An operator of dinosaur parks wants a drivable parade vehicle: a life-size winged dragon that moves as it travels, standing on a low cart in army dress with a dummy gun and crates. It leads daily parades through crowds, so it carries its own power, and nothing a guest can reach behind it may be hard and pointed. One driver rides on the cart. A marshal walks behind. Park mechanics service it between shows, outdoors and in all weather, without taking the figure off the cart.

The maker is a park-figure workshop that also welds frames. It has no sculptor on its staff, and its largest machine bed takes 1,600 x 1,600 x 1,000 mm.

| Need | Target or limit |
|---|---|
| Volume | 20 a year |
| Length, width, height, in any pose | 8.5 x 4.0 x 4.0 m at most |
| Mass without driver | 1,500 kg at most |
| Driver | one, 100 kg, with 1,000 mm head room over the whole seat |
| Travel | at least 5 km/h on the level; climbs a 5% ramp |
| On-board supply | 48 V, up to 7.2 kW continuous |
| Parade time | 2 hours, then an overnight charge from a 230 V socket |
| Neck | at least 15° to each side, 10° up and down |
| Head nod | at least 12° up and down |
| Wings | beat through at least 20° |
| Tail | sways at least 10° to each side |
| Mouth and eyes | open wide and shut |
| Loads | 2 g bump; 15 m/s side wind; 200 N sideways on the tail's tip |
| Emergency stop | driver and marshal can each halt every motion |

The designer's answer:

**What the parade asks of the machine**

The figure is long, high and light; the cart must be short, low and heavy. I plan for 1,155 kg. A tally piece by piece comes nearer 1,316 kg, so I size the drive for 1,416 kg with the driver, or 13.9 kN. On a 5% ramp with 2% rolling drag that asks 13.9 x 0.07 = 0.97 kN at the tyres.

The wings, neck and head hang far from their joints, so gravity sizes those drives. The tail and the neck's turn have upright axes; there a guest's push is the worst case.

**Where the driver sits, and what moves the dragon**

| Choice | Options | Decision |
|---|---|---|
| Driver's place | On the dragon's back, over 2.1 m up | Lost: a long fall, and 100 kg carried high |
| | On the deck under the neck | Chosen: cushion about 680 above the ground |
| Joint drive | Gearmotor directly on the joint | Lost: a wing asks about 320 N m, the gearbox gives 145 |
| | Air cylinders | Lost: a compressor on board, and a wing sinks when pressure goes |
| | Worm gearmotor, crank and rod | Chosen: multiplies torque and holds without power |
| Skin | Moulded halves | Lost: a mould for each half, for 20 figures a year |
| | Hard shell | Lost: hard edges among guests |
| | Foam carved from block | Chosen: the mill replaces the sculptor |

The seat stands 270 mm right of the middle, because the breast narrows to a keel and leaves the most head room beside it.

**A cart that keeps the weight down**

Two 100 x 50 x 3 rails carry a deck 610 mm above the ground. The wheelbase is 2,300 and the rear track 1,300. Eight 6 V batteries, 8 x 28.5 = 228 kg, stand between the axles on a floor only 258 above the ground. Lead is heavy, but here it is ballast.

The bought transaxle gives 340 N m at the two wheels: 340 / 0.261 = 1.30 kN, against the 0.97 needed. The controller holds the wheels to 61 rpm, which is 6 km/h.

**A skeleton that stands on four legs**

A truss of 50 x 50 x 3 tube runs through the torso. Four posts of 60 x 60 x 4 tube inside the legs carry it to 20 mm foot plates, each held by four M16 screws from below. The whole figure can so be built and run on the bench, then lifted on.

The tail's last section meets the 200 N push at its pivot, about 2.06 m from the tip: 412 N m over the 3,000 mm³ of a 40 x 3 tube is 137 MPa, within 0.6 of S355's yield (213 MPa).

**Seven cranks and two eyelids**

Each crank has a throw of 35 mm, and its dead centres lie just outside the joint's range. A runaway motor therefore cannot overdrive the joint and tear the skin. A wing's 350 W motor gives 1.11 N m; x 300 x about 0.435 efficiency is 145 N m at the crank, and x 155/35 is 640 N m at the shoulder. That is near mid-swing, the weakest point.

| Axis | Gravity asks (estimated mass x 9.81 m/s² x reach) | Drive is rated |
|---|---|---|
| Wing | 44 kg x 0.75 m = 323 N m | 640 N m |
| Neck lift | 42 kg x 0.83 m = 343 N m, less 170 from springs | 490 N m |
| Head nod | 26 kg x 0.31 m = 79 N m | 90 N m |
| Jaw | 7 kg x 0.16 m = 11 N m | 24 N m |
| Neck turn | none | 180 N m |
| Tail | none | 290 N m |

Two springs of 9.7 N/mm, pressed 72 mm, push 122 mm ahead of the neck's pivot: 2 x 698 N x 0.122 m = 170 N m.

The tail and neck-turn gearboxes have clutches that slip at 95 N m. At the tail root that is 95 x 160/35 = 434 N m, while 200 N at the tip brings about 1,200, since the end section turns along with the root. The clutch slips, and a fork stops the tail on the truss at 12.3°, before the crank's dead centre. A crossed link curls the tail's end without a second motor. Two small servos work the eyelids.

**Skin that parts where it moves**

The skin of tail, neck and head is parted on ball-shaped seams with 3 mm gaps. Each torso half is longer than the mill's bed, so it is two blocks, butted over a steel hoop: about 1,504 mm in front and 1,355 behind. Wing pads are butted too, with the finger tubes carrying the load through the joints. The tail end's halves, about 2.0 m long, lie across the bed's diagonal of 2.26 m. Stretch knit and brushed silicone cover the foam. Tail spikes and wing-finger claws are soft foam because they pass among people; horns, teeth and foot claws are printed.

| Pieces | Material | Process |
|---|---|---|
| Body, leg and wing padding | foam | carved on the five-axis mill, skinned with silicone |
| Wing membranes | fabric with silicone | stretched over a carved pad |
| Horns, toes, foot claws, teeth | ASA | printed |
| Truss, posts, spars | S355 tube | sawn, welded |
| Levers, cranks, motor plates | S355 plate | laser cut, drilled |
| Shafts | S355 | turned |
| Rails, crossmembers | S235 tube | sawn, welded |
| Deck, panels, cowl | S235 sheet | laser cut, folded where needed; the front deck, 2,125 mm long, by a sheet-metal shop |
| Crates | plywood, pine | sawn, glued |

Axles, leaf springs, wheels, steering rack, seat, gearmotors, housed bearings, rod ends and batteries are bought.

**Power, stops and cables**

Traction is rated 5.0 kW, at twice the speed that the controller allows. The show draws 84 A at 24 V, or 2.2 kW through the converter. Together that is 7.2 kW, 150 A at 48 V, or about 156 A with the 110 A allotted to the traction controller, behind a 160 A fuse. The key switch and two stop buttons, one at the driver's left hand and one at the deck's rear left corner, lie in series with both contactor coils. So does the relay of a radio stop, which stands between the crates and opens when its button is pressed or its signal is lost.

Motor cables climb inside the left hind leg and sensor cables inside the right, to a junction box in the torso. The neck's cables have slack loops where it turns and where it lifts. The control box has a sealed gland for each lead, as a plain grommet would let the rain in. The loudspeaker stands only 14 mm from the box, so the gland of its lead has its head inside.

**Building and opening it**

Weld the cart; hang axles and steering; fit batteries and controls. Weld the truss and moving frames, fit bearings, motors and rods, and run the figure bare. Then glue on the foam, add legs and wings, brush on the hide, lift the figure onto the deck and bolt it from below.

Magnet-held hatches open the torso and tail. Batteries lift out under the belly with the figure in place; the pair under the crossmember between the forefeet must first slide back, once the pair behind it is out. Neck and head are glued shut, so a repair there means slitting and patching the skin. The flap in the neck's right side, over the head's crank, rod and bearings, has no magnets yet.

**Check against the brief**

| Target | Verdict |
|---|---|
| Size | Met: about 7.6 m long with the neck lowered, 3.4 m wide with wings down, 3.65 m high with wings up |
| Mass | Met: 1,155 kg planned, 1,316 kg by the tally |
| Driver's head room | Missed: about 1,010 mm over the seat's middle, but only about 780 at its inner rear corner, where the breast hangs lower; longer leg posts must lift the figure by 280 mm, to about 1,060 there and 3.93 m with wings up, both to be measured on the first figure |
| Speed, ramp | Met by calculation: 6 km/h; 1.30 kN against 0.97 |
| Supply | Met by calculation: at 61 rpm the wheels' rated 340 N m is 340 x 6.4 rad/s = 2.2 kW, or about 3.1 kW from the batteries at an estimated 70% efficiency. With the show's 2.2 kW that is 5.3 kW, and 118 A once the batteries sag to 45 V |
| Two hours, overnight charge | To be tested: (2.2 kW show + about 0.55 kW travel) x 2 h = 5.5 kWh of 10.8 stored; 5.5 / 0.96 kW is about 6 hours before the final top-up |
| Neck, wings, tail | Met: ±20° and ±12°; 25°; ±12° |
| Head nod | To be worked out, then tested: the linkage gives ±15°, but with the mouth shut the weight reaches further out and eats into the drive's small reserve |
| Eyes | Met: lids turn 85° |
| Mouth | Missed: it closes by 50° and stays about 20° open in front; the jaw must sit 20° higher on its fork, the mouth's corners be carved back, and teeth, tongue and palate be cut down, as they would meet before the lips do |
| Bump and wind | Not shown: at 2 g a wing brings 2 x 323 = 646 N m to a drive rated 640, so wing drive and frame, and the cart's tipping in the wind, need a calculation before the test |
| Tail push | To be tested: the pivot tube passes by calculation, but tail beam, link, clutch and stop carry the push too, and their sums come first |
| Emergency stop | Met: the driver has a button at the left hand. The marshal walks behind and reaches the rear button only from beside the tail, and so carries the transmitter of a safety-rated radio stop that opens the same circuit; stopping distance to be tested |
| Weather | To be tested, but not as drawn: the battery tray is open at both ends, and its traction controller, contactors, fuses and converter have no sealing rating; they need a closed box or sealed types |
| Nothing hard and pointed behind | Met: the tail's spikes are foam, and the rod inside it ends about 160 mm before the tip; the spare wheel's post is 16 mm thick, so that the wheel's screw ends flush with it, where it would stand 4 mm out of a 12 mm plate |
| Service on the cart | Met for batteries, torso and tail, though the battery cover must slide back from under a claw; missed for neck, head and wings, which must be slit: they need magnet-held hatches too, over drives, joints and root screws, and their outlines and the steel for the magnets to grip have to be worked out |
| 20 a year | No moulds needed; not costed, and not shown until the mill's hours for each figure are added up |

Two weak spots stay open. The head drive is rated only 14% above what gravity asks; if its load with the mouth shut and the neck lowered comes out above 90 N m, it needs a balance spring or a stronger gearmotor. The converter gives 125 A, and every show motor at its peak asks 124, so the motor driver must be set to keep their sum lower. Nobody may sit on the tail as it is, but some guest will, and that I do not accept: an adult near the tip brings 981 N x 2.06 m = 2,020 N m to the pivot, five times the side push, so rod, tube, pivot and root must be sized anew for that.

The model below still lacks the lifted figure, the mended mouth, the hatches in neck, head and wings, the stronger tail and the weatherproofing of the tray's electrics, and may not be released without them.

design.py (build123d, millimetres) builds the pieces and their assembly, and ends with product, the parts list, where each made piece names the folder of its shop programs. Its other words: bodies: what moves as one, the first standing still; joins: how the copies of a body hold; joints: a tree, each at 0 in the pose drawn; loops: pins that close a linkage; couples: gears, screws, belts and cables; rolls: how it runs on the floor; springs: their two ends; cables: drawn only; order: each copy with the way it comes from, and how far; show: about six seconds of the product at work; along: threaded on before the wire is fixed; carries: the load of its use; yearly: how many are made in a year; spec: the ratings, loads, sizes and flows of such a product; drives: what moves each axis; tools: tool points with their payload; unit: two parts of one bought reducer or screw. Part 1 of 8:

FILE: design.py
"""Animatronic dragon ride vehicle: a foam dragon on a steel skeleton with nine show drives, standing on a battery cart.

X runs forward from the rear axle and Z up from the ground; the vehicle's right side is -Y.
"""

import math
from bisect import bisect
from collections import namedtuple
from functools import cache
from itertools import accumulate

from build123d import *


STANDING = (Align.CENTER, Align.CENTER, Align.MIN)
HANGING = (Align.CENTER, Align.CENTER, Align.MAX)
SIDES = (-1, 1)  # right, left


def polar(radius, angle, centre=(0, 0)):
    return (centre[0] + radius * math.cos(math.radians(angle)), centre[1] + radius * math.sin(math.radians(angle)))


def heading(a, b):
    return math.degrees(math.atan2(b[1] - a[1], b[0] - a[0]))


def tan(angle):
    return math.tan(math.radians(angle))


def cos(angle):
    return math.cos(math.radians(angle))


def grid(dx, dy, centre=(0, 0)):
    return [(centre[0] + u * dx / 2, centre[1] + v * dy / 2) for u, v in ((-1, -1), (1, -1), (1, 1), (-1, 1))]


def oblong(x0, y0, x1, y1):
    return [(x0, y0), (x1, y0), (x1, y1), (x0, y1)]


def circle_of(count, diameter, start=0, centre=(0, 0)):
    return [polar(diameter / 2, start + 360 * k / count, centre) for k in range(count)]


def turned_over(side):
    """Leaves a piece as it is on the side +z of a frame, and turns it over for the side -z."""
    return Rot(0, 90 - 90 * side, 0)


# ---------------------------------------------------------------- axes, as (x, z) in the side view
WHEELBASE, WHEEL_R, DECK = 2300, 261, 610
TAIL_AXIS, TAIL_RANGE = (-50, 1690), 12
MID_TAIL_AXIS = (-1500, 1220)
YAW_AXIS, YAW_RANGE = (2150, 1840), 20
PITCH_AXIS, PITCH_RANGE = (2300, 2080), 12
HEAD_AXIS, HEAD_RANGE = (3000, 2500), 15
JAW_AXIS, JAW_RANGE = (3290, 2500), 50
EYE_AXIS, LID_RANGE = (3395, 2840), 85
WING_AXIS, WING_AXIS_Y, WING_RANGE = (1570, 2270), 130, (-8, 17)
WING_ROOT_Y, WING_SPREAD, WING_LEAN = 430, 24, 28
HIND_Y, HIND_LEAN = 430, 9  # a leg lies in a plane that meets the deck there and leans in
FORE_Y, FORE_LEAN = 470, 7

SIDE = Rot(90, 0, 0)  # the side view: x forward, y up, z toward the right side
HIND = {s: Pos(0, s * HIND_Y, DECK) * Rot(90 + s * HIND_LEAN, 0, 0) for s in SIDES}
FORE = {s: Pos(0, s * FORE_Y, DECK) * Rot(90 + s * FORE_LEAN, 0, 0) for s in SIDES}
WING = {s: Pos(WING_AXIS[0], s * WING_ROOT_Y, WING_AXIS[1]) * Rot(0, 0, -s * WING_SPREAD) * Rot(90 - s * WING_LEAN, 0, 0) for s in SIDES}

# ---------------------------------------------------------------- the sculpture
# Bodies: (x, y) on one edge of the outline, (x, y) on the other, half width. Strands: (x, y) of the middle, half depth, half width.
# Swells: from (x, y), to (x, y), radius, height; a negative height is a crease.
TRUNK = [  # from the tip of the tail to the chin
    (-3580, 785, -3580, 760, 10), (-3560, 815, -3555, 745, 28), (-3490, 840, -3485, 735, 44), (-3195, 880, -3190, 725, 64),
    (-2940, 905, -2925, 735, 74), (-2680, 940, -2660, 755, 82), (-2425, 1005, -2385, 785, 95), (-2100, 1105, -2045, 860, 110),
    (-1775, 1235, -1705, 1000, 120), (-1435, 1400, -1355, 1130, 134), (-1095, 1545, -1015, 1225, 156), (-755, 1685, -690, 1320, 182),
    (-395, 1830, -355, 1370, 214), (-75, 1960, -65, 1390, 250), (205, 2065, 210, 1375, 290), (480, 2120, 480, 1370, 315), (825, 2170, 820, 1410, 335),
    (1080, 2285, 1060, 1455, 360), (1340, 2415, 1305, 1430, 395), (1555, 2485, 1585, 1365, 410), (1785, 2460, 1840, 1390, 400),
    (2025, 2380, 2060, 1485, 350), (2220, 2380, 2280, 1615, 300), (2365, 2415, 2435, 1760, 272), (2520, 2480, 2585, 1955, 222),
    (2670, 2550, 2750, 2110, 182), (2840, 2635, 2915, 2220, 170), (3030, 2720, 3045, 2280, 168), (3245, 2765, 3145, 2280, 168),
    (3430, 2680, 3245, 2240, 166), (3480, 2455, 3345, 2195, 148), (3545, 2350, 3435, 2165, 125), (3650, 2260, 3560, 2105, 106),
    (3760, 2175, 3685, 2055, 92), (3815, 2125, 3760, 2050, 66), (3825, 2090, 3810, 2065, 22),
]
TRUNK_SWELLS = [  # muscles, ribs and creases
    (-1910, 1050, -1060, 1360, 45, 12), (-885, 1420, -30, 1595, 70, 22), (-1740, 1050, -970, 1285, 22, -9), (-800, 1345, 95, 1475, 26, -18),
    (310, 1930, 585, 1915, 120, 42), (1850, 2220, 1950, 1920, 170, 60), (1465, 2000, 1545, 1790, 130, 35), (1925, 1830, 2100, 1890, 100, 30),
    (1725, 2380, 1870, 2330, 80, 55), (1635, 1960, 1845, 1775, 28, -22), (2165, 2220, 2160, 1875, 45, -20), (805, 2000, 790, 1575, 55, -22),
    (970, 1955, 990, 1615, 45, 12), (1125, 2000, 1160, 1615, 45, 14), (1250, 2045, 1305, 1660, 30, -16), (865, 1490, 1330, 1510, 28, -12),
    (1625, 1425, 2050, 1560, 28, -16), (2095, 1615, 2290, 1920, 32, -18), (2315, 2090, 2750, 2470, 48, 24), (2795, 2485, 3095, 2625, 45, 16),
    (2400, 1990, 2700, 2220, 36, -16), (2745, 2240, 3045, 2385, 32, -12), (3305, 2565, 3385, 2420, 75, 20), (3485, 2335, 3755, 2130, 22, 10),
    (3300, 2315, 3670, 2095, 20, -9), (2390, 1930, 2410, 1980, 60, 20),
]
BREAST_X, BREAST_L, BREAST_KEEL = 2020, 155, 1.1  # the breast narrows to a keel, beside which the driver has his head room
# Folds of the hide, as lines (x, y) in the side view
TORSO_CREASES = [[(105, 1960), (96, 1900), (72, 1735)], [(515, 2050), (511, 1940), (515, 1860)], [(1110, 2000), (1122, 1860)], [(1170, 1915), (1180, 1755)],
                 [(1270, 1885), (1295, 1695)], *([(x, 1640), (x + 8, 1560), (x + 30, 1485)] for x in range(-225, -40, 45))]
HEAD_CREASES = [[(3200, 2880), (3270, 2905), (3340, 2930)], [(3197, 2844), (3270, 2860), (3335, 2900)], [(3478, 2866), (3537, 2904)], [(3235, 2708), (3293, 2692), (3405, 2712)],
                [(2920, 2503), (2950, 2430), (2975, 2335)], *([(x, 2410), (x - 12, 2355)] for x in range(3030, 3130, 45))]
CREASE, CREASE_STEP = 5, 30  # depth and half width of a fold, and the length of its facets
SKULL = [
    (2915, 2625, 2940, 2520, 60), (3005, 2780, 3040, 2480, 135), (3130, 2895, 3165, 2470, 178), (3250, 2940, 3305, 2525, 184),
    (3380, 2975, 3435, 2660, 162), (3490, 2970, 3535, 2740, 136), (3585, 2965, 3630, 2775, 116), (3660, 3005, 3705, 2800, 114),
    (3755, 2985, 3785, 2830, 102), (3820, 2940, 3835, 2850, 74), (3850, 2905, 3855, 2865, 28),
]
SKULL_SWELLS = [  # brow, eye pit, cheek bone, nostril and a crease of the snout
    (3165, 2855, 3435, 2910, 36, 34), (3360, 2830, 3425, 2840, 34, -16), (3160, 2705, 3365, 2745, 42, 20), (3630, 2935, 3700, 2925, 38, 20),
    (3500, 2830, 3585, 2885, 26, -8),
]
HIND_LEG = [
    (330, 1435, 450, 1435, 8), (170, 1375, 605, 1380, 42), (90, 1230, 730, 1235, 108), (130, 1035, 775, 1030, 160), (215, 860, 725, 800, 180),
    (240, 780, 565, 575, 165), (205, 760, 420, 455, 146), (100, 755, 205, 450, 124), (-90, 705, 25, 445, 116), (-255, 605, -65, 395, 116),
    (-380, 425, -105, 330, 122), (-410, 270, -95, 250, 130), (-395, 110, -60, 120, 152), (-380, -40, -45, -40, 165),
]
HIND_SWELLS = [
    (385, 1155, 505, 870, 110, 22), (285, 1030, 365, 705, 35, -16), (465, 625, 480, 560, 60, 18), (-20, 600, 300, 625, 50, 16),
    (-20, 475, 380, 495, 22, -10), (-295, 380, -260, 180, 35, 14), (-165, 380, -160, 145, 22, -14),
]
FORE_LEG = [
    (1870, 1290, 1915, 1220, 12), (1745, 1290, 1895, 1090, 70), (1590, 1195, 1760, 955, 112), (1410, 1080, 1600, 865, 122),
    (1280, 965, 1520, 810, 124), (1215, 815, 1500, 750, 120), (1230, 605, 1460, 580, 112), (1255, 425, 1435, 430, 88), (1300, 285, 1470, 335, 80),
    (1370, 165, 1515, 220, 76), (1460, 70, 1555, 175, 76), (1575, 40, 1600, 185, 84), (1645, 40, 1655, 170, 70), (1680, 80, 1685, 130, 25),
]
RAISED_LEG = [  # the left foreleg, its paw lifted
    (1835, 1270, 1885, 1205, 12), (1720, 1275, 1860, 1075, 70), (1545, 1190, 1715, 915, 112), (1340, 1070, 1520, 840, 122),
    (1165, 965, 1385, 815, 124), (1120, 815, 1350, 750, 118), (1115, 620, 1325, 610, 108), (1135, 450, 1290, 460, 88), (1160, 305, 1310, 350, 80),
    (1230, 210, 1345, 280, 78), (1300, 175, 1375, 230, 66), (1345, 170, 1370, 190, 24),
]
FORE_SWELLS = [
    (1475, 975, 1720, 1120, 70, 22), (1315, 715, 1325, 555, 60, 16), (1295, 845, 1460, 810, 22, -12), (1305, 375, 1415, 380, 18, -10),
]
WING_ARM = [
    (215, 25, 15, 10), (155, 30, 84, 50), (20, 25, 132, 78), (-195, 5, 134, 82), (-420, -20, 118, 74), (-635, -70, 92, 66), (-810, -105, 88, 64),
    (-930, -125, 64, 48), (-970, -135, 14, 10),
]
WING_FOREARM = [
    (-990, -200, 12, 8), (-950, -145, 62, 40), (-830, -10, 100, 54), (-605, 145, 106, 58), (-375, 310, 96, 54), (-190, 475, 112, 60),
    (-90, 680, 190, 60), (-150, 890, 200, 58), (-145, 1055, 140, 55), (-125, 1140, 70, 36), (-115, 1165, 14, 8),
]
WING_EDGE = [  # the leading finger
    (-95, 985, 80, 32), (-215, 985, 132, 48), (-385, 995, 140, 51), (-675, 1080, 84, 53), (-950, 1105, 88, 53), (-1175, 1020, 72, 47),
    (-1435, 905, 68, 46), (-1730, 775, 64, 46), (-1990, 670, 68, 46), (-2160, 590, 80, 49), (-2275, 365, 60, 46), (-2400, 90, 52, 46),
    (-2520, -175, 54, 46), (-2610, -380, 70, 44),
]
WING_FINGER = [
    (25, 650, 14, 10), (-210, 705, 44, 39), (-545, 770, 42, 42), (-865, 805, 36, 41), (-1120, 805, 35, 40), (-1390, 690, 33, 40),
    (-1680, 535, 30, 39), (-1945, 330, 30, 39), (-2080, 155, 34, 38), (-2135, -50, 44, 36), (-2145, -210, 46, 34),
]
WING_THIRD = [
    (-65, 635, 14, 10), (-270, 605, 64, 39), (-565, 520, 58, 39), (-890, 395, 42, 38), (-1240, 225, 44, 37), (-1500, 70, 36, 37),
    (-1720, -80, 38, 36), (-1875, -200, 46, 34),
]
WING_VEIN = [
    (-685, 785, 10, 6), (-975, 740, 18, 13), (-1335, 650, 26, 17), (-1595, 520, 22, 15), (-1795, 370, 16, 12), (-1955, 120, 14, 11),
    (-2125, -160, 10, 8),
]
WING_STAY = [
    (-1255, 225, 12, 8), (-1220, 75, 22, 18), (-1175, -75, 22, 18), (-1085, -175, 30, 22), (-860, -150, 20, 14),
]
MEMBRANE = [
    (-350, 1005), (-940, 1105), (-1435, 905), (-2160, 605), (-2415, 105), (-2575, -290), (-2515, -355), (-2375, -170), (-2225, 20), (-2125, 225),
    (-2125, 100), (-2145, -165), (-2085, -150), (-1970, 30), (-1790, 275), (-1655, 300), (-1740, 65), (-1855, -145), (-1495, 45), (-1245, 190),
    (-1175, -85), (-1070, -165), (-890, 40), (-505, 295), (-245, 550),
]
BILLOW_TOP = [
    (-460, 850, 6, 4), (-625, 900, 50, 20), (-925, 935, 72, 30), (-1225, 880, 44, 18), (-1410, 775, 6, 4),
]
BILLOW_LONG = [
    (-1485, 750, 6, 4), (-1705, 635, 50, 22), (-1985, 460, 76, 32), (-2160, 300, 36, 15), (-2240, 140, 6, 4),
]
BILLOW_MID = [
    (-415, 690, 6, 3), (-695, 660, 56, 26), (-1060, 545, 130, 56), (-1365, 415, 150, 62), (-1580, 205, 64, 28), (-1735, -5, 6, 3),
]
BILLOW_LOW = [
    (-500, 430, 6, 3), (-735, 320, 44, 22), (-965, 170, 96, 42), (-1095, 15, 56, 26), (-1120, -100, 6, 3),
]
SEAM = 3
DRAFT = tan(2)  # of the walls of recesses and hatches, which leads them into place
WING_SPLICE = -1320  # the pads of the wing's three ribs are butted on there, under the hide
MID_TAIL_BALL = (*MID_TAIL_AXIS, 175, 175)  # middle, radius across the joint's axis, radius along it
TAIL_BALL = (TAIL_AXIS[0], 1680, 305, 350)
YAW_BALL = (YAW_AXIS[0], 1960, 375, 480)
YAW_WALL, NECK_SLOT = 20, [(1925, 10), (2060, 28), (2285, 28)]  # the ball is shut but for a slot that the collar always covers: z, room beside the swing
PITCH_BALL = (*PITCH_AXIS, 410, 410)
HEAD_BALL = (*HEAD_AXIS, 250, 205)
CHEEK_R, THROAT_ANGLE, LIP_ANGLE = 185, -112, -8  # the jaw's round cheek, and where its skin begins and ends about the pin
# Room in the skin, and the hoops that line it: x, z, lean, half height, half width, corner radius
TAIL_ROOM = [(-1720, 1125, 0, 66, 70, 45), (-1500, 1222, 0, 110, 98, 72), (-1250, 1320, 0, 116, 100, 58), (-1000, 1407, 0, 134, 116, 74),
             (-720, 1506, 0, 150, 136, 94), (-430, 1589, 0, 180, 160, 118), (-50, 1680, 0, 245, 205, 150)]
TORSO_ROOM = [(-430, 1600, 0, 160, 150, 110), (-50, 1680, 0, 245, 205, 150), (95, 1704, 0, 274, 224, 169), (230, 1723, 0, 292, 237, 182), (560, 1753, 0, 320, 262, 207),
              (790, 1785, 0, 322, 262, 207), (1020, 1853, 0, 345, 295, 240), (1290, 1912, 0, 420, 322, 267), (1570, 1925, 0, 495, 350, 295),
              (1800, 1935, 0, 460, 345, 290), (1900, 1956, 0, 418, 320, 305), (2015, 1982, 0, 340, 295, 265), (2200, 1990, 0, 333, 240, 180),
              (2400, 2090, 0, 280, 185, 105), (2560, 2180, 0, 230, 150, 80)]
TORSO_SPLICE = TORSO_ROOM[6][0]  # the rump's block is butted on over that hoop, under the hide
NECK_ROOM = [(2300, 2080, 31, 205, 115, 105), (2514, 2209, 31, 204, 125, 115), (2668, 2310, 26, 161, 135, 88), (2765, 2370, 26, 158, 128, 81),
             (3000, 2500, 26, 150, 120, 80)]
HEAD_ROOM = [(2750, 2350, 31, 150, 112, 70), (2970, 2480, 20, 160, 120, 73), (3090, 2565, 0, 238, 112, 65), (3200, 2625, 0, 245, 104, 65), (3310, 2660, 0, 230, 92, 60),
             (3425, 2840, 0, 62, 70, 36)]
# Plates along the back: x and z of the tip, length, height over the back
BACK_PLATES = [(-2445, 1040, 130, 42), (-2320, 1080, 130, 42), (-2200, 1116, 130, 44), (-2085, 1156, 130, 46), (-1975, 1198, 130, 46), (-1870, 1242, 130, 48),
               (-1780, 1284, 120, 50), (-1575, 1385, 120, 54), (-1480, 1435, 130, 56), (-1385, 1484, 150, 60), (-1250, 1548, 190, 66), (-1085, 1618, 190, 68),
               (-935, 1712, 240, 100), (-765, 1788, 220, 104), (-635, 1848, 260, 112), (-445, 1918, 220, 106), (-190, 2018, 260, 104),
               (70, 2085, 200, 66), (275, 2180, 220, 98), (480, 2200, 220, 80), (720, 2235, 220, 84)]
TAIL_SPIKE = [(0, 0, 62, 28), (0, 45, 56, 27), (-4, 100, 34, 18), (-12, 145, 12, 8), (-15, 160, 3, 3)]
TAIL_SPIKES = [(-3375, 822, 35), (-3200, 850, 33), (-3020, 866, 33), (-2855, 886, 32), (-2705, 902, 35), (-2520, 935, 42)]  # root, lean back
NECK_SPIKE = [(0, 0, 56, 34), (0, 90, 58, 36), (-2, 200, 38, 25), (-4, 300, 15, 11), (-6, 340, 3, 3)]
NAPE_SPIKE = [(0, 0, 40, 28), (0, 50, 42, 28), (-2, 120, 26, 18), (-6, 180, 9, 7), (-8, 200, 3, 3)]
NECK_SPIKE_AT, NAPE_SPIKES = (2667, 2485, 73), [(2405, 2402, 63), (2235, 2345, 59), (2748, 2562, 58)]
HORN_ROOT = [(0, 0, 52, 40), (2, 90, 62, 48), (0, 190, 54, 45), (2, 270, 50, 42), (4, 330, 48, 40)]
HORN = [(0, 0, 48, 40), (-2, 40, 47, 39), (-20, 110, 41, 35), (-44, 185, 30, 27), (-40, 260, 24, 21), (-18, 325, 11, 10), (-8, 345, 3, 3)]
CROWN_HORN = [(0, 0, 42, 34), (4, 70, 44, 35), (-6, 160, 36, 29), (-6, 250, 25, 20), (10, 320, 10, 9), (18, 345, 3, 3)]
CHEEK_HORN = [(0, 0, 44, 28), (0, 60, 46, 32), (2, 130, 36, 28), (-12, 205, 29, 22), (-55, 265, 15, 12), (-85, 285, 3, 3)]
JAW_HORN = [(0, 0, 36, 22), (0, 40, 33, 22), (2, 90, 20, 15), (8, 135, 8, 7), (12, 150, 3, 3)]
# Horns: x, y, z of the root, lean back, splay
HORN_ROOT_AT, CROWN_HORN_AT, CHEEK_HORN_AT, JAW_HORN_AT = (3170, 92, 2852, 92, 6), (3020, 62, 2738, 101, 9), (3108, 146, 2703, 102, 18), (3160, 174, 2698, 158, 32)
BOND_LINE, HORN_WALL = 0.06, 4
TOOTH_D, TOOTH_ROOT, TOOTH_L = 30, 24, 74
SMALL_TOOTH_D, SMALL_TOOTH_L = 20, 30
UPPER_TEETH = [(3470, 104, 2712, 14), (3520, 96, 2748, 20), (3570, 88, 2768, 16), (3620, 82, 2784, 14), (3668, 80, 2800, 10), (3718, 78, 2816, 12),
               (3766, 72, 2834, 16), (3808, 54, 2850, 20), (3834, 20, 2858, 24)]  # x, y, z on the gum, lean forward
LOWER_TEETH = [(3492, 62, 2402), (3530, 58, 2344), (3575, 54, 2300), (3620, 50, 2264), (3665, 47, 2230), (3710, 44, 2196), (3752, 40, 2164), (3792, 22, 2138)]
LOWER_TOOTH_LEAN = 42
TONGUE = [(3464, 2474, 8, 14), (3478, 2446, 22, 36), (3515, 2385, 26, 36), (3590, 2312, 22, 32), (3670, 2248, 17, 25), (3725, 2208, 6, 8)]
PALATE = [(3425, 2665, 10, 20), (3450, 2672, 42, 66), (3520, 2722, 44, 68), (3620, 2768, 30, 56), (3720, 2806, 20, 48), (3785, 2832, 6, 16)]
HIND_TOE = [(0, 0, 52, 50), (0, 40, 66, 62), (0, 92, 60, 56), (0, 145, 67, 62), (0, 195, 58, 54)]
FORE_TOE = [(0, 0, 40, 26), (0, 40, 52, 34), (0, 85, 56, 42), (0, 115, 50, 43)]
HIND_CLAW = [(0, 0, 58, 54), (-1, 30, 56, 50), (-10, 80, 44, 37), (-32, 122, 24, 20), (-60, 142, 4, 4)]
FORE_CLAW = [(0, 0, 50, 43), (-1, 25, 48, 40), (-10, 70, 38, 30), (-32, 108, 21, 17), (-62, 128, 4, 4)]
HIND_TOES = [(-130, -75, 8), (-134, 45, -8), (-277, 130, -48)]  # x, distance outside the ankle, toe-in
WING_CLAW = [(0, 0, 70, 43), (0, 35, 68, 41), (8, 95, 52, 32), (55, 165, 30, 19), (125, 205, 13, 9), (165, 215, 3, 3)]
FINGER_CLAW = [(0, 0, 46, 33), (0, 25, 45, 32), (8, 75, 35, 24), (32, 125, 16, 12), (52, 148, 3, 3)]
THUMB_CLAW = [(0, 0, 44, 30), (6, 60, 48, 32), (8, 160, 36, 26), (-8, 270, 22, 17), (-26, 330, 9, 8), (-32, 345, 3, 3)]
THUMB_AT = (-85, 1115, 68)
MEMBRANE_T, BILLOW_TIP = 1, BILLOW_TOP[0][3]  # the cloth, in whose plane the tips of its bellies run out
PAW_AT, PAW_R, TOE_FAN = {-1: (1436, 135, 8), 1: (1232, 375, 58)}, 135, 24  # x and y that the toes fan out from, and their droop
NOSTRIL, NOSTRIL_Y = [(3648, 2926, 4, 30), (3668, 2925, 14, 62), (3695, 2919, 17, 66), (3714, 2914, 5, 34)], 140
WING_ROOT_SWELL = (1500, 2335, 1620, 2350, 65, 62)
SHOULDER_KNOB, SHOULDER_KNOB_Y = [(1590, 1915, 8, 10), (1670, 1893, 54, 52), (1760, 1872, 74, 84), (1825, 1856, 56, 72), (1864, 1847, 8, 14)], 385
EYE_R, EYE_Y, LID_R, LID_WALL, LID_SPAN, LID_MIDDLE = 45, 122, 49, 2.5, 116, 93  # the lid's angles count up from the line of sight
EYE_PIT, EYE_PIT_Y = [(3326, 2824, 4, 38), (3355, 2834, 33, 60), (3395, 2842, 45, 70), (3435, 2847, 32, 68), (3466, 2850, 4, 60)], 200
NECK_PATCH = [(2675, 2243), (2675, 2350), (2790, 2485), (2920, 2503), (2980, 2330), (2805, 2253)]  # the patch over the head's crank, rod and bearings
PATCH_CREASES = [[(2782, 2492), (2666, 2354), (2656, 2245)], [(2685, 2234), (2808, 2243), (2905, 2285)]]
TORSO_HATCH = [(820, 1620), (1100, 1620), (1430, 1790), (1980, 1790), (1980, 2040), (1100, 2040), (640, 1960), (640, 1860), (820, 1760)]  # in the left flank
TAIL_HATCH = [(-1400, 1195), (-1000, 1315), (-395, 1470), (-395, 1730), (-1000, 1500), (-1400, 1335)]  # to both joints of the tail and its drive
DRAIN_Z, DRIP_LIP = 1362, (32, 16, 14)  # the belly's drain ends in a drip lip: length, height, half width
SPIKE_BED = 10  # foam under the root of the spike on the withers
MAGNET = (10, 40, 5)  # magnets hold each hatch on the hoops
TORSO_MAGNETS = [(TORSO_ROOM[k][0], TORSO_ROOM[k][4], z) for k, z in ((5, 1850), (6, 1790), (6, 1920), (7, 1810), (7, 1990), (9, 1840), (9, 1990))]
TAIL_MAGNETS = [(x, y, z) for x, z, _, _, y, _ in TAIL_ROOM[2:6]]
CHIN_HOLLOW = [(3270, 2345, 20, 40), (3310, 2315, 58, 100), (3400, 2270, 62, 96), (3490, 2216, 48, 76), (3580, 2161, 28, 52), (3620, 2137, 10, 20)]
SNOUT_HOLLOW = [(3440, 2885, 20, 30), (3500, 2888, 50, 60), (3600, 2898, 44, 52), (3700, 2925, 40, 42), (3770, 2935, 12, 15)]
WING_SOCKET = [(1395, 2125, 14, 24), (1440, 2160, 68, 68), (1560, 2206, 120, 98), (1665, 2280, 152, 130), (1760, 2308, 130, 138), (1800, 2308, 50, 70)]
CHAIN_PITCH, CHAIN_WIRE, CHAIN_W = 35, 5, 20  # DIN 763
CHAIN_COLLAR = [(2091, 0, 2385), (2097, 94, 2376), (2131, 178, 2336), (2186, 238, 2260), (2234, 278, 2188), (2257, 313, 2115), (2287, 322, 2025), (2302, 305, 1947),
                (2315, 292, 1878), (2332, 252, 1788), (2344, 184, 1717), (2350, 97, 1673), (2352, 0, 1661)]
CHAIN_DROP, CHAIN_RING_W = [(2317, -287, 1866), (2268, -350, 1648)], 70  # a ring joins the drop from the collar to the lead
CHAIN_LEAD = [(2255, -392, 1535), (2225, -545, 1250), (2185, -600, 952)]

# ---------------------------------------------------------------- stock
Cut = namedtuple("Cut", "section length start end holes place", defaults=((0, 0), (0, 0), (), Location()))  # start, end: (mitre, bevel)
Bore = namedtuple("Bore", "at along d depth kind", defaults=("drilled",))  # drilled, tapped, fine, reamed or socket
Bent = namedtuple("Bent", "section path radii tapped", defaults=(None,))
Fold = namedtuple("Fold", "thickness profile length holes windows", defaults=((), ()))  # holes: (leg, d, x, along the leg); windows: (leg, outline)
EDGE_BREAK, OPEN_HOLE = 0.3, 50  # brushed onto the cart's open cut edges


def box_tube(w, h, wall):
    return dict(type="box", w=w, h=h, wall=wall, r=2 * wall)


def round_tube(d, wall):
    return dict(type="tube", d=d, wall=wall)


def flat_bar(w, h):
    return dict(type="rect", w=w, h=h)


def member(section, a, b, on_a=None, on_b=None, bevel=0, holes=()):
    """A sawn length from a to b in a plane. Its ends lie on lines of the directions on_a and on_b, or are square."""
    way = heading(a, b)
    start, end = (0 if line is None else (180 + way - line) % 180 - 90 for line in (on_a, on_b))
    return Cut(section, math.dist(a, b), (start, 0), (end, bevel), holes, Pos(*a) * Rot(0, 0, way))


def cross_hole(x, d, width, y=0, kind="drilled"):
    return Bore((x, y, width / 2), (0, 0, -1), d, width, kind)


# ---------------------------------------------------------------- drives
THROW = 35  # of every crank
Kit = namedtuple("Kit", "shaft key key_top hub crank_z crank_t nose lever_t pin spacer ball eye eye_w shank bolt bolt_circle sensor washer")
LARGE = Kit(shaft=25, key=8, key_top=15.8, hub=26, crank_z=20, crank_t=20, nose=70, lever_t=12, pin=12, spacer=7, ball=16, eye=30, eye_w=12, shank=50,
            bolt=8, bolt_circle=85, sensor=-64, washer=36)  # worm box of size 050, key DIN 6885, rod ends M12
SMALL = Kit(shaft=14, key=5, key_top=9.3, hub=19, crank_z=14, crank_t=12, nose=52, lever_t=8, pin=8, spacer=6, ball=12, eye=22, eye_w=9, shank=36,
            bolt=6, bolt_circle=65, sensor=47, washer=24)  # worm box of size 030, rod ends M8
CLEARANCE = {3: 3.4, 4: 4.5, 6: 6.6, 8: 9, 10: 11, 12: 13.5, 16: 17.5}
SENSOR_D, SENSOR_L, SENSOR_GAP = 8, 45, 1
END_WASHER_T, END_WASHER_BORE, END_SCREW, END_SCREW_HEAD = 4, 9, 6, 13.44  # a countersunk screw ISO 10642 and a washer draw each crank against its shaft's shoulder
SAFETY_WASHER_D, SAFETY_WASHER_T = 24, 2.5  # ISO 7089; wider than the ball, so that a worn rod end stays on its pin
PIN_HEAD = LARGE.spacer + LARGE.ball + SAFETY_WASHER_T


def link_places(frame, kit, a, b):
    """The two rod ends of a link from a to b, (x, y, z) of the faces that their spacers stand on; each looks along x at the other."""
    return [frame * Pos(*p) * Rot(0, 0, heading(p, q)) for p, q in ((a, b), (b, a))]


class Drive:
    """A crank that rocks a lever through a rod. The joint turns about z, and the gearbox's face lies at z = face.
    The crank's shaft is in line with both ends of the lever's swing, whose middle is at the angle mid.
    The crank stands on the side branch of that line, and its sensor is turned by the angle home."""

    def __init__(self, joint, face, kit, lever, mid, rod, hand, turn, plate, pose=0, branch=1, home=0):
        frame = joint * Pos(0, 0, face)
        self.joint, self.frame, self.kit, self.lever, self.plate = joint, frame, kit, lever, plate
        self.centre = polar(rod, mid + 90 * hand, polar(math.sqrt(lever**2 - THROW**2), mid))
        self.pin = polar(lever, mid + pose)
        span = math.dist(self.centre, self.pin)
        crank = heading(self.centre, self.pin) + branch * hand * math.degrees(math.acos((THROW**2 + span**2 - rod**2) / (2 * THROW * span)))
        top = kit.crank_z + kit.crank_t
        self.motor = frame * Pos(*self.centre) * Rot(0, 0, turn)
        self.output = frame * Pos(*self.centre) * Rot(0, 0, crank)
        self.crank = self.output * Pos(0, 0, kit.crank_z)
        self.end_washer = self.output * Pos(0, 0, top)
        self.arm = frame * Pos(0, 0, top - kit.lever_t) * Rot(0, 0, mid + pose)
        self.ends = link_places(frame, kit, (*polar(THROW, crank, self.centre), top), (*self.pin, top))
        self.bolt_holes, self.sensor_hole = circle_of(4, kit.bolt_circle, turn + 45, self.centre), polar(kit.sensor, turn + home, self.centre)
        self.bolts = [frame * Pos(*hole, plate) for hole in self.bolt_holes]
        self.sensor, self.sensor_nut = (frame * Pos(*self.sensor_hole, z) for z in (kit.crank_z - SENSOR_GAP, plate))


# Housed bearings, to their catalogue sizes
Block = namedtuple("Block", "bore ring short long height length width bolts hole foot hub body")
UCP207 = Block(bore=35, ring=46.1, short=17.5, long=25.4, height=47.6, length=167, width=48, bolts=127, hole=17, foot=18, hub=45.4, body=33)
UCP205 = Block(bore=25, ring=33.7, short=14.3, long=19.8, height=36.5, length=140, width=38, bolts=105, hole=13, foot=15, hub=34.5, body=24)
UCFL208 = Block(bore=40, ring=51.8, short=19, long=30.2, height=21, length=175, width=100, bolts=144, hole=16, foot=15, hub=47, body=36)
Shaft = namedtuple("Shaft", "block body bearings length")  # bearings: from the middle to each bearing's middle
YAW_SHAFT, PITCH_SHAFT, HEAD_SHAFT = Shaft(UCFL208, 45, 115, 296), Shaft(UCP207, 40, 85, 224), Shaft(UCP205, 30, 70, 182)
SHAFT_PLAY, WELD_GAP = 0.02, 0.06
SEAT_T, SEAT_Z, SEAT_REACH = 12, YAW_SHAFT.bearings - UCFL208.height, 120  # the plates of the flange units: outer face, from the axis to the post
HUB, HUB_HALF = box_tube(60, 60, 5), 60
PIN_D, BUSH_D, BUSH_L, BUSH_FLANGE, BUSH_RIM, BLOCK_W, BLOCK_L, FORK_T = 16, 22, 16, 3, 28, 40, 69.5, 8  # pivots of jaw and mid tail
FORK_GAP = BLOCK_L / 2 + BUSH_FLANGE + 0.25  # from the middle to each fork plate

TAIL = Pos(TAIL_AXIS[0], 0, TAIL_AXIS[1])
MID_TAIL = Pos(MID_TAIL_AXIS[0], 0, MID_TAIL_AXIS[1])
YAW = Pos(YAW_AXIS[0], 0, YAW_AXIS[1]) * Rot(0, 0, 180)
PITCH, HEAD = (SIDE * Pos(*axis) for axis in (PITCH_AXIS, HEAD_AXIS))
EYES = {s: Plane((EYE_AXIS[0], s * EYE_Y, EYE_AXIS[1]), x_dir=(0, s, 0), z_dir=(1, 0, 0)).location for s in SIDES}  # an eye looks along x; its lid turns about z
JAW = SIDE * Pos(*JAW_AXIS) * Rot(0, 180, 0)
SHOULDER = {s: Pos(WING_AXIS[0], s * WING_AXIS_Y, WING_AXIS[1]) * Rot(0, 0, 90 * s) * SIDE for s in SIDES}

NECK_TUBE, HEAD_TABLE_T = box_tube(60, 40, 2), 10
HEAD_RISE = NECK_TUBE["w"] / 2 + HEAD_TABLE_T + UCP205.height  # of the head's axis over the neck beam's middle
HEAD_REACH = math.sqrt(math.dist(PITCH_AXIS, HEAD_AXIS) ** 2 - HEAD_RISE**2)
NECK_SLOPE = heading(PITCH_AXIS, HEAD_AXIS) - heading((0, 0), (HEAD_REACH, HEAD_RISE))
NECK = PITCH * Rot(0, 0, NECK_SLOPE)
HEAD_SEAT = NECK * Pos(HEAD_REACH, HEAD_RISE)

TAIL_DRIVE = Drive(TAIL, HUB_HALF - 28, LARGE, lever=160, mid=80, rod=240, hand=-1, turn=0, plate=8, branch=-1, home=90)
TAIL_STOP = TAIL_RANGE + 0.3  # a push on the tail slips the gearbox's clutch until the stop fork meets the rear post, short of the crank's dead centre
YAW_DRIVE = Drive(YAW, -HUB_HALF - 40, LARGE, lever=100, mid=90, rod=240, hand=-1, turn=0, plate=8)
PITCH_DRIVE = Drive(PITCH, -5, LARGE, lever=160, mid=110, rod=240, hand=1, turn=-90, plate=10)
WING_DRIVE = {s: Drive(SHOULDER[s], 2, LARGE, lever=155, mid=-25, rod=240, hand=-1, turn=0, plate=8, pose=-sum(WING_RANGE) / 2) for s in SIDES}
HEAD_DRIVE = Drive(HEAD, 2, SMALL, lever=130, mid=136, rod=320, hand=1, turn=NECK_SLOPE, plate=6)
JAW_DRIVE = Drive(JAW, FORK_GAP - 18, SMALL, lever=80, mid=-14, rod=230, hand=1, turn=0, plate=6, pose=JAW_RANGE / 2)
LARGE_DRIVES, SMALL_DRIVES = [TAIL_DRIVE, YAW_DRIVE, PITCH_DRIVE, WING_DRIVE[-1], WING_DRIVE[1]], [HEAD_DRIVE, JAW_DRIVE]

# ---------------------------------------------------------------- torso truss and legs
TRUSS, HALF_TRUSS, LEG_TUBE, HALF_LEG = box_tube(50, 50, 3), 25, box_tube(60, 60, 4), 30
KEEL_Z, SPINE_Z, SPINE_SLOPE, TIE_Z = 1560, 1865, 10, 1925
REAR_POST_X, HIP_POST_X, FRONT_POST_X = TAIL_AXIS[0] + SEAT_REACH + HALF_TRUSS, 390, YAW_AXIS[0] - SEAT_REACH - HALF_TRUSS
WING_TABLE_T, JUNCTION_PAD_T = 20, 10
KEEL_TOP, SADDLE_TOP = KEEL_Z + HALF_TRUSS, WING_AXIS[1] - UCP207.height - WING_TABLE_T
JUNCTION_X, JUNCTION_Z, JUNCTION_SCREWS = 660, KEEL_TOP + JUNCTION_PAD_T, 160


def spine_at(x, under=False):
    return (x, SPINE_Z + (x - REAR_POST_X) * tan(SPINE_SLOPE) - under * HALF_TRUSS / cos(SPINE_SLOPE))


KEEL = member(TRUSS, (REAR_POST_X - HALF_TRUSS, KEEL_Z), (FRONT_POST_X + HALF_TRUSS, KEEL_Z))
REAR_POST = member(TRUSS, (REAR_POST_X, KEEL_TOP), (REAR_POST_X, SPINE_Z + 40))
HIP_POST = member(TRUSS, (HIP_POST_X, KEEL_TOP), spine_at(HIP_POST_X, True), None, SPINE_SLOPE)
WING_POST = member(TRUSS, (WING_AXIS[0], KEEL_TOP), (WING_AXIS[0], SADDLE_TOP - 2 * HALF_TRUSS))
FRONT_POST = member(TRUSS, (FRONT_POST_X, KEEL_TOP), (FRONT_POST_X, TIE_Z + 35))
SPINE = member(TRUSS, spine_at(REAR_POST_X + HALF_TRUSS), spine_at(WING_AXIS[0] - HALF_TRUSS), 90, 90)
REAR_BRACE = member(TRUSS, (900, KEEL_TOP), spine_at(540, True), 0, SPINE_SLOPE)
FRONT_BRACE = member(TRUSS, (990, KEEL_TOP), spine_at(1440, True), 0, SPINE_SLOPE)
CHEST_TIE = member(TRUSS, (WING_AXIS[0] + HALF_TRUSS, TIE_Z), (FRONT_POST_X - HALF_TRUSS, TIE_Z))
WING_SADDLE = member(TRUSS, (WING_AXIS[0] - 115, SADDLE_TOP - HALF_TRUSS), (WING_AXIS[0] + 115, SADDLE_TOP - HALF_TRUSS))

FOOT, FOOT_T, FOOT_BOLTS, FLANGE_T, FLANGE_BOLTS = 136, 20, 94, 8, grid(100, 80)
HIP, KNEE, HOCK = (HIP_POST_X + HALF_TRUSS + HALF_LEG, 1180), (HIP_POST_X + HALF_TRUSS + HALF_LEG, 650), (-205, 500)
ARMPIT, ELBOW = (WING_AXIS[0] + HALF_TRUSS + HALF_LEG, 1060), {-1: (1355, 865), 1: (1235, 850)}
FOREFOOT_X, FORE_SKEW = (ELBOW[-1][0] + ELBOW[1][0]) / 2, heading((ELBOW[-1][0], -FORE_Y), (ELBOW[1][0], FORE_Y)) - 90  # of the line through both fore posts


def leg_tubes(path, lean):
    """A leg post, mitred at each bend of its path; it reaches past its flange, and stands flat on its foot plate."""
    points = [polar(-60, heading(*path[:2]), path[0]), *path[1:], (path[-1][0], FOOT_T / cos(lean))]
    ways = [heading(a, b) % 360 for a, b in zip(points, points[1:])]
    cuts = [None, *((a + b) / 2 + 90 for a, b in zip(ways, ways[1:])), None]
    return [member(LEG_TUBE, a, b, cuts[k], cuts[k + 1], lean * (b == points[-1])) for k, (a, b) in enumerate(zip(points, points[1:]))]


def leg_flange_place(frames, side, at, toward):
    """On the inner face of a leg post, z pointing inward."""
    return frames[side] * Pos(*at, side * HALF_LEG) * Rot(0, 0, heading(at, toward) + 90) * turned_over(side)


def cross_beam(frames, at, lean):
    """The tube between two leg flanges, and its place."""
    end = (frames[-1] * Pos(*at, -HALF_LEG - FLANGE_T - SEAT_T)).position
    return Cut(LEG_TUBE, -2 * end.Y, (0, lean), (0, -lean), place=Pos(end) * Rot(0, 0, 90))


HIND_TUBES = {s: leg_tubes([HIP, KNEE, HOCK], -s * HIND_LEAN) for s in SIDES}
FORE_TUBES = {s: leg_tubes([ARMPIT, ELBOW[s]], -s * FORE_LEAN) for s in SIDES}
HIP_BEAM, CHEST_BEAM = cross_beam(HIND, HIP, HIND_LEAN), cross_beam(FORE, ARMPIT, FORE_LEAN)
LEG_FLANGES = [leg_flange_place(HIND, s, HIP, KNEE) for s in SIDES] + [leg_flange_place(FORE, s, ARMPIT, ELBOW[s]) for s in SIDES]
FEET = [Pos(HOCK[0], s * HIND_Y) for s in SIDES] + [Pos(ELBOW[s][0], s * FORE_Y) * Rot(0, 0, FORE_SKEW) for s in SIDES]
FOOT_SCREWS = [tuple((foot * Pos(*bolt)).position)[:2] for foot in FEET for bolt in grid(FOOT_BOLTS, FOOT_BOLTS)]

# ---------------------------------------------------------------- tail
LIGHT_TUBE, TAIL_POST_X = box_tube(30, 30, 2), MID_TAIL_AXIS[0] + 55
TAIL_BEAM_ENDS = [(TAIL_AXIS[0] - HUB["w"] / 2, TAIL_AXIS[1]), (TAIL_POST_X + 20, MID_TAIL_AXIS[1])]
TAIL_BEAM = member(box_tube(60, 40, 3), *TAIL_BEAM_ENDS, 90, 90)
TAIL_POST = member(box_tube(40, 40, 3), (TAIL_POST_X, MID_TAIL_AXIS[1] - FORK_GAP), (TAIL_POST_X, MID_TAIL_AXIS[1] + FORK_GAP))
TAIL_SPINE = Bent(round_tube(40, 3), [(MID_TAIL_AXIS[0] - BLOCK_W / 2, 1208), (-1630, 1208), (-2000, 1005), (-2480, 866), (-2780, 832)], [120] * 3)
TAIL_ROD_D, TAIL_ROD_L, TAIL_ROD_SUNK = 20, 760, 120
TAIL_ROD_PLACE = SIDE * Pos(*TAIL_SPINE.path[-1]) * Rot(0, 0, heading(*TAIL_SPINE.path[-2:])) * Pos(-TAIL_ROD_SUNK, 0) * Rot(0, 90, 0)
FERRULE_PROFILE = oblong(TAIL_ROD_D / 2 + 0.08, 0, TAIL_SPINE.section["d"] / 2 - TAIL_SPINE.section["wall"] - 0.08, TAIL_ROD_SUNK)
# The link crosses from the torso to the other side of the mid tail, which so turns 15 degrees for the root's 12.
# Both pins lean with its slope, so that it only pulls and pushes.
LINK_ANCHOR, LINK_LEVER = (TAIL_AXIS[0] + 45, -95, 1835), (MID_TAIL_AXIS[0] + 12, 72, 1247)
LINK_SLOPE = heading(LINK_LEVER[::2], LINK_ANCHOR[::2])
LINK_PLANE = Pos(LINK_ANCHOR[0], 0, LINK_ANCHOR[2]) * Rot(0, -LINK_SLOPE, 0)
LINK_PINS = [(0, LINK_ANCHOR[1], 0), (-math.dist(LINK_LEVER[::2], LINK_ANCHOR[::2]), LINK_LEVER[1], 0)]
TAIL_LINK_ENDS = link_places(LINK_PLANE, LARGE, *LINK_PINS)
LINK_STUD, LINK_PLUG_AT, LINK_COLLAR = 60, LARGE.shank + 22, 6
TAIL_LINK = Cut(round_tube(30, 2), math.dist(*LINK_PINS) - 2 * (LINK_PLUG_AT + LINK_COLLAR), place=Pos(LINK_PLUG_AT + LINK_COLLAR, 0))
LINK_PLUG_PROFILE = [(0, 0), (15, 0), (15, LINK_COLLAR), (12.8, LINK_COLLAR), (12.8, 23), (11.8, 24), (0, 24)]
LINK_PLUG_THREAD = Bore((0, 0, 24), (0, 0, -1), 12, 24, "tapped")


def tail_beam_z(x):
    (x0, z0), (x1, z1) = TAIL_BEAM_ENDS
    return z0 + (z1 - z0) * (x - x0) / (x1 - x0)


# ---------------------------------------------------------------- neck and head
TABLE_Z, TABLE_SLOT = PITCH_AXIS[1] - UCP207.height - SEAT_T, PITCH_AXIS[0] - 52
SPRING_X, SPRING_Y, SPRING_Z, SPRING_SEAT_T = 2422, 50, 1938, 8
SPRING_D, SPRING_WIRE, SPRING_COILS, SPRING_L, SPRING_FREE = 50, 6, 16, 168, 240  # 9.7 N/mm: the pair takes 170 N m off the motor
YOKE_THROAT, THROAT_R, YOKE_CHEEK_T = (2204, 2050), 16, 8
YOKE_OUTLINE = [(YAW_AXIS[0] + HUB["w"] / 2, 1785), (2290, 1785), (2440, 1905), (2620, 2008), (2604, 2040), (2460, 1965), (2460, SPRING_Z - SPRING_SEAT_T),
                (2380, SPRING_Z - SPRING_SEAT_T), (2380, TABLE_Z), (TABLE_SLOT, TABLE_Z), (TABLE_SLOT, 2125), (2070, 2225), (1960, 2225), (1960, 2085),
                (2090, 2050), YOKE_THROAT, (YOKE_THROAT[0], 1895), (YAW_AXIS[0] + HUB["w"] / 2, 1895)]
# A cheek on each side doubles the plate where it narrows between the yaw bearing and the pitch shaft.
CHEEK_OUTLINE = [(YOKE_THROAT[0], 1915), (2300, 1945), (2300, TABLE_Z), (TABLE_SLOT, TABLE_Z), (TABLE_SLOT, 2125), (2170, 2160), (2115, YOKE_THROAT[1]), YOKE_THROAT]
NECK_BEAM = member(NECK_TUBE, (-35, 0), (HEAD_REACH - 50, 0), holes=[cross_hole(35, PITCH_SHAFT.body, 40)])
SKULL_TUBE, SKULL_POST_X, SKULL_BEAM_Z = box_tube(40, 40, 2), 3090, 2785
SKULL_BASE = member(SKULL_TUBE, (HEAD_AXIS[0] - 26, HEAD_AXIS[1]), (JAW_AXIS[0] - BLOCK_W / 2, JAW_AXIS[1]), holes=[cross_hole(26, HEAD_SHAFT.body, 40)])
SKULL_POST = member(SKULL_TUBE, (SKULL_POST_X, HEAD_AXIS[1] + 20), (SKULL_POST_X, SKULL_BEAM_Z + 15))
SKULL_BEAM = member(box_tube(25, 25, 2), (SKULL_POST_X + 20, SKULL_BEAM_Z), (3500, SKULL_BEAM_Z))
JAW_SLOPE, JAW_CROSS = -43, 90
JAW_TIE = Cut(LIGHT_TUBE, 2 * FORK_GAP, place=Pos(*polar(JAW_CROSS, JAW_SLOPE, JAW_AXIS), FORK_GAP) * Rot(0, 0, JAW_SLOPE) * Rot(0, 90, 0))
JAW_BEAM_ENDS = [polar(reach, JAW_SLOPE, JAW_AXIS) for reach in (JAW_CROSS + 15, 560)]
JAW_BEAM = member(box_tube(20, 20, 2), *JAW_BEAM_ENDS)
EYE_BRACKET_Z = SKULL_BEAM_Z + 12.5 - EYE_AXIS[1]
EYE_BRACKET = Fold(2, [(1 - EYE_Y, -16), (1 - EYE_Y, EYE_BRACKET_Z + 1), (EYE_Y - 1, EYE_BRACKET_Z + 1), (EYE_Y - 1, -16)], 20)
LID_MOTOR, LID_MOTOR_MIDDLE, LID_MOTOR_FACE, LID_PLATE_T = (46.5, 28.5, 34), (-12, 0), -63, 2  # a bus servo behind each eye
LID_MOTOR_SCREWS, LID_SHAFT_D, LID_SHAFT_L, LID_FLAT_L, LID_WEB = grid(37, 20, LID_MOTOR_MIDDLE), 6, 10, 7.2, 1.8
LID_MOTORS = {s: EYES[s] * Pos(0, 0, LID_MOTOR_FACE) for s in SIDES}
LID_SHAFT_THREAD = Bore((0, 0, LID_SHAFT_L), (0, 0, -1), 3, 6, "tapped")

# ---------------------------------------------------------------- hoops
HOOP_BAR, HOOP_BEND = 8, 14


def hoop(row, chord, low, high=None):
    """Half a hoop for a row of a skin's room. Its ends turn in and lie on the side of the frame, down to high and up to low over the row's middle."""
    x, z, lean, height, width, corner = row
    inset = HOOP_BAR / 2
    w, h, leg = width - inset, height - inset, (chord + HOOP_BAR) / 2
    path = [(leg, low), (leg, -h), (w, -h), (w, h)] + ([(chord / 2, h)] if high is None else [(leg, h), (leg, high)])
    return Bent(flat_bar(HOOP_BAR, HOOP_BAR), path, [HOOP_BEND, corner - inset, corner - inset, HOOP_BEND])


def hoop_place(row, side):
    return Pos(row[0], 0, row[1]) * Rot(0, -row[2], 0) * Rot(0, 0, 90 * side) * SIDE


TORSO_HOOPS = {k: hoop(TORSO_ROOM[k], 50, KEEL_TOP - 5 - TORSO_ROOM[k][1], top - TORSO_ROOM[k][1])
               for k, top in {2: SPINE_Z + 20, **{k: spine_at(TORSO_ROOM[k][0])[1] - 15 for k in (4, 5, 6, 7)}, 9: TIE_Z - 15}.items()}
TAIL_HOOPS = {k: hoop(TAIL_ROOM[k], 40, tail_beam_z(TAIL_ROOM[k][0]) + 18 - TAIL_ROOM[k][1]) for k in (2, 3, 4, 5)}
NECK_HOOPS = {k: hoop(NECK_ROOM[k], 40, -45) for k in (2, 3)}
HEAD_HOOP = hoop(HEAD_ROOM[2], 40, -50)

# ---------------------------------------------------------------- wing frames
SPAR, HALF_SPAR, WRIST_X = box_tube(40, 40, 2.5), 20, -120
WING_FLANGE_AT, WING_FLANGE_D, WING_ELBOW, WING_WRIST = (20, -20), 156, (-840, -95), (WRIST_X, 536)
ARM_WAY, FOREARM_WAY = heading(WING_ELBOW, WING_FLANGE_AT), heading(WING_ELBOW, WING_WRIST)

WING_BOLTS = circle_of(6, 124, 30)
ARM_SPAR_ENDS = [polar(-40, ARM_WAY, WING_ELBOW), polar(70, ARM_WAY, WING_FLANGE_AT)]
FOREARM_SPAR_ENDS = [polar(HALF_SPAR / cos(90 - FOREARM_WAY + ARM_WAY), FOREARM_WAY, WING_ELBOW), WING_WRIST]
ARM_SPAR, FOREARM_SPAR = member(SPAR, *ARM_SPAR_ENDS), member(SPAR, *FOREARM_SPAR_ENDS, ARM_WAY, 90)
WRIST_TUBE, WRIST_OUT = member(box_tube(40, 70, 3), (WRIST_X + 20, 500), (WRIST_X + 20, 1005)), 10
SOFT_TIP = 50  # a finger's tube ends so far before its foam claw


def finger_end(strand):
    return [strand[-2][:2], polar(SOFT_TIP, heading(strand[-1], strand[-2]), strand[-1])]


FINGER_PATHS = [[(WRIST_X, 970), (-955, 1100), (-2165, 590), *finger_end(WING_EDGE)],
                [(WRIST_X, 693), (-865, 810), (-1130, 814), (-1680, 540), (-1960, 325), (-2092, 140), *finger_end(WING_FINGER)],
                [(WRIST_X, 635), (-565, 524), (-1240, 230), *finger_end(WING_THIRD)]]


def before_knuckle(path, distance):
    return polar(-distance, heading(*path[:2]), path[1])


# Each finger sticks 120 deep in a stouter root, which is welded to the wrist.
FINGER_ROOTS = [member(tube, path[0], before_knuckle(path, 40), 90) for tube, path in zip((round_tube(40, 3), round_tube(30, 2), round_tube(30, 2)), FINGER_PATHS)]
FINGERS = [Bent(tube, [before_knuckle(path, 160), *path[1:]], [radius] * (len(path) - 2))
           for tube, radius, path in zip((round_tube(33.7, 2), round_tube(25, 1.5), round_tube(25, 1.5)), (120, 300, 300), FINGER_PATHS)]
WING_FLANGES = {s: WING[s] * Pos(*WING_FLANGE_AT, s * HALF_SPAR) * Rot(0, 0, ARM_WAY) * turned_over(s) for s in SIDES}  # z points inward
STUB_BACK = 35
STUB_L = STUB_BACK + WING_ROOT_Y - WING_AXIS_Y - (HALF_SPAR + FLANGE_T + SEAT_T) / (cos(WING_SPREAD) * cos(WING_LEAN))
WING_STUB = {s: Cut(LEG_TUBE, STUB_L, end=(math.degrees(math.atan(tan(WING_LEAN) / cos(WING_SPREAD))), -s * WING_SPREAD),
                    holes=[cross_hole(STUB_BACK, PITCH_SHAFT.body, 60)], place=Pos(-STUB_BACK, 0)) for s in SIDES}

# ---------------------------------------------------------------- chassis
CART_X, HALF_DECK, SHEET_T = (-985, 3015), 720, 2
UNDER_DECK, FLANK = DECK - SHEET_T, HALF_DECK + 30
RAIL_Y, RAIL_Z, RAIL_W, RAIL_H = 340, UNDER_DECK - 100, 50, 100
RAIL_INSIDE = RAIL_Y - RAIL_W / 2
AXLES, TRACKS = (0, WHEELBASE), (1300, 1220)
HATCH_X, SKIRT_X, SKIRT_Z = (495, 890), (495, 1825), 225
CROSS_X = (CART_X[0] + HALF_TRUSS, HOCK[0], SKIRT_X[1], 2650, CART_X[1] - HALF_TRUSS - 3)
TRAY_X, TRAY_T, TRAY_FLOOR, TRAY_BOLTS = (535, 1775), 3, 258, (600, 1150, 1700)
DAMPER_TOP, DAMPER_FOOT, DAMPER_EYE = (-190, RAIL_Z), (-65, WHEEL_R), 50
TAPPING_D, TAPPING_CORE, WOOD_CORE, TAPPING_HOLE = 4.8, 4, 3.5, 5.5
HATCH_SCREWS = grid(HATCH_X[1] - HATCH_X[0] - 26, 1000, (sum(HATCH_X) / 2, 0))
HARNESS_D, HARNESS_HOLE, HARNESS_OFFSET, DOUBLER_T = 18, 22, 43, 10
HARNESS_HOLES = [(HOCK[0] + HARNESS_OFFSET, s * HIND_Y) for s in SIDES]
HATCH_T, WELL_HALF, WELL_LAP = 3, 310, 32  # the batteries are lifted out through two wells under one hatch
WELL_X, WELL_SCREWS = (HATCH_X[1] + HALF_TRUSS, SKIRT_X[1] - HALF_TRUSS), grid(845, 660, ((HATCH_X[1] + SKIRT_X[1]) / 2, 0))


def between_the_forefeet(y, ahead=0):
    return (FOREFOOT_X + ahead - y * tan(FORE_SKEW), y)


WELLS = [[(x, s * WELL_HALF), *(between_the_forefeet(way * s * WELL_HALF, s * HALF_TRUSS) for way in (1, -1)), (x, -s * WELL_HALF)] for x, s in zip(WELL_X, SIDES)]

SLEEVE_D, SLEEVES_X = 18, (*TRAY_BOLTS, *(x + DAMPER_TOP[0] for x in AXLES))  # sleeves keep the bolts from crushing the rails
RAIL = member(box_tube(RAIL_H, RAIL_W, 3), (CART_X[0], RAIL_Z), (CART_X[1] - 3, RAIL_Z), holes=[cross_hole(x - CART_X[0], SLEEVE_D, RAIL_W) for x in SLEEVES_X])
SLEEVE_PROFILE = oblong(6.25, 0, (SLEEVE_D - WELD_GAP) / 2, RAIL_W)
CROSSMEMBER = Cut(box_tube(50, 50, 2.5), 2 * HALF_DECK, place=Pos(0, -HALF_DECK, UNDER_DECK - HALF_TRUSS) * Rot(0, 0, 90))
HATCH_CROSSMEMBER = CROSSMEMBER._replace(section=box_tube(50, 50, 2), holes=[Bore((HALF_DECK + s * 500, -13, HALF_TRUSS), (0, 0, -1), TAPPING_CORE, 8) for s in SIDES])
FORELEG_CROSSMEMBER = member(CROSSMEMBER.section, *(between_the_forefeet(s * HALF_DECK) for s in SIDES), 0, 0)
REAR_STRINGER, MIDDLE_STRINGER = (member(box_tube(30, 30, 1.5), (a + HALF_TRUSS, UNDER_DECK - 15), (b - HALF_TRUSS, UNDER_DECK - 15)) for a, b in (CROSS_X[:2], (CROSS_X[1], HATCH_X[0])))
STRINGERS_Y = [265 * k for k in range(-2, 3)]  # with them the rear deck bears 1000 N on one foot
DECK_PACKER, PACKERS = member(box_tube(50, 30, 2), (-120, UNDER_DECK - HALF_TRUSS), (120, UNDER_DECK - HALF_TRUSS)), grid(480, 2 * RAIL_INSIDE + 40, (1335, 0))  # on the rails, beside the wells
DECK_BEARER, BEARERS_X = Cut(box_tube(50, 50, 2), 900, place=Pos(0, -450, UNDER_DECK - HALF_TRUSS) * Rot(0, 0, 90)), (2115, 2440)  # under the seat and the heels
REAR_SILL = member(box_tube(RAIL_H, RAIL_W, 2), (CROSS_X[0] + HALF_TRUSS, UNDER_DECK - RAIL_H / 2), (-510, UNDER_DECK - RAIL_H / 2))
FRONT_SILL = member(box_tube(RAIL_H, RAIL_W, 2), (CROSS_X[-2] + HALF_TRUSS, UNDER_DECK - RAIL_H / 2), (CROSS_X[-1] - HALF_TRUSS, UNDER_DECK - RAIL_H / 2))
SKIRT_POST = member(LIGHT_TUBE, (0, SKIRT_Z), (0, DECK))
SKIRT_SILL = member(LIGHT_TUBE, (SKIRT_X[0] + 15, SKIRT_Z + 15), (SKIRT_X[1] - 15, SKIRT_Z + 15))
STEP = member(box_tube(25, 25, 1.5), (600, SKIRT_Z + 42.5), (1720, SKIRT_Z + 42.5))
BUMPER_X, BUMPER_Z, BUMPER_TOP = 2925, 300, 730
BUMPER_POST = member(LIGHT_TUBE, (BUMPER_X, BUMPER_Z), (BUMPER_X, BUMPER_TOP))
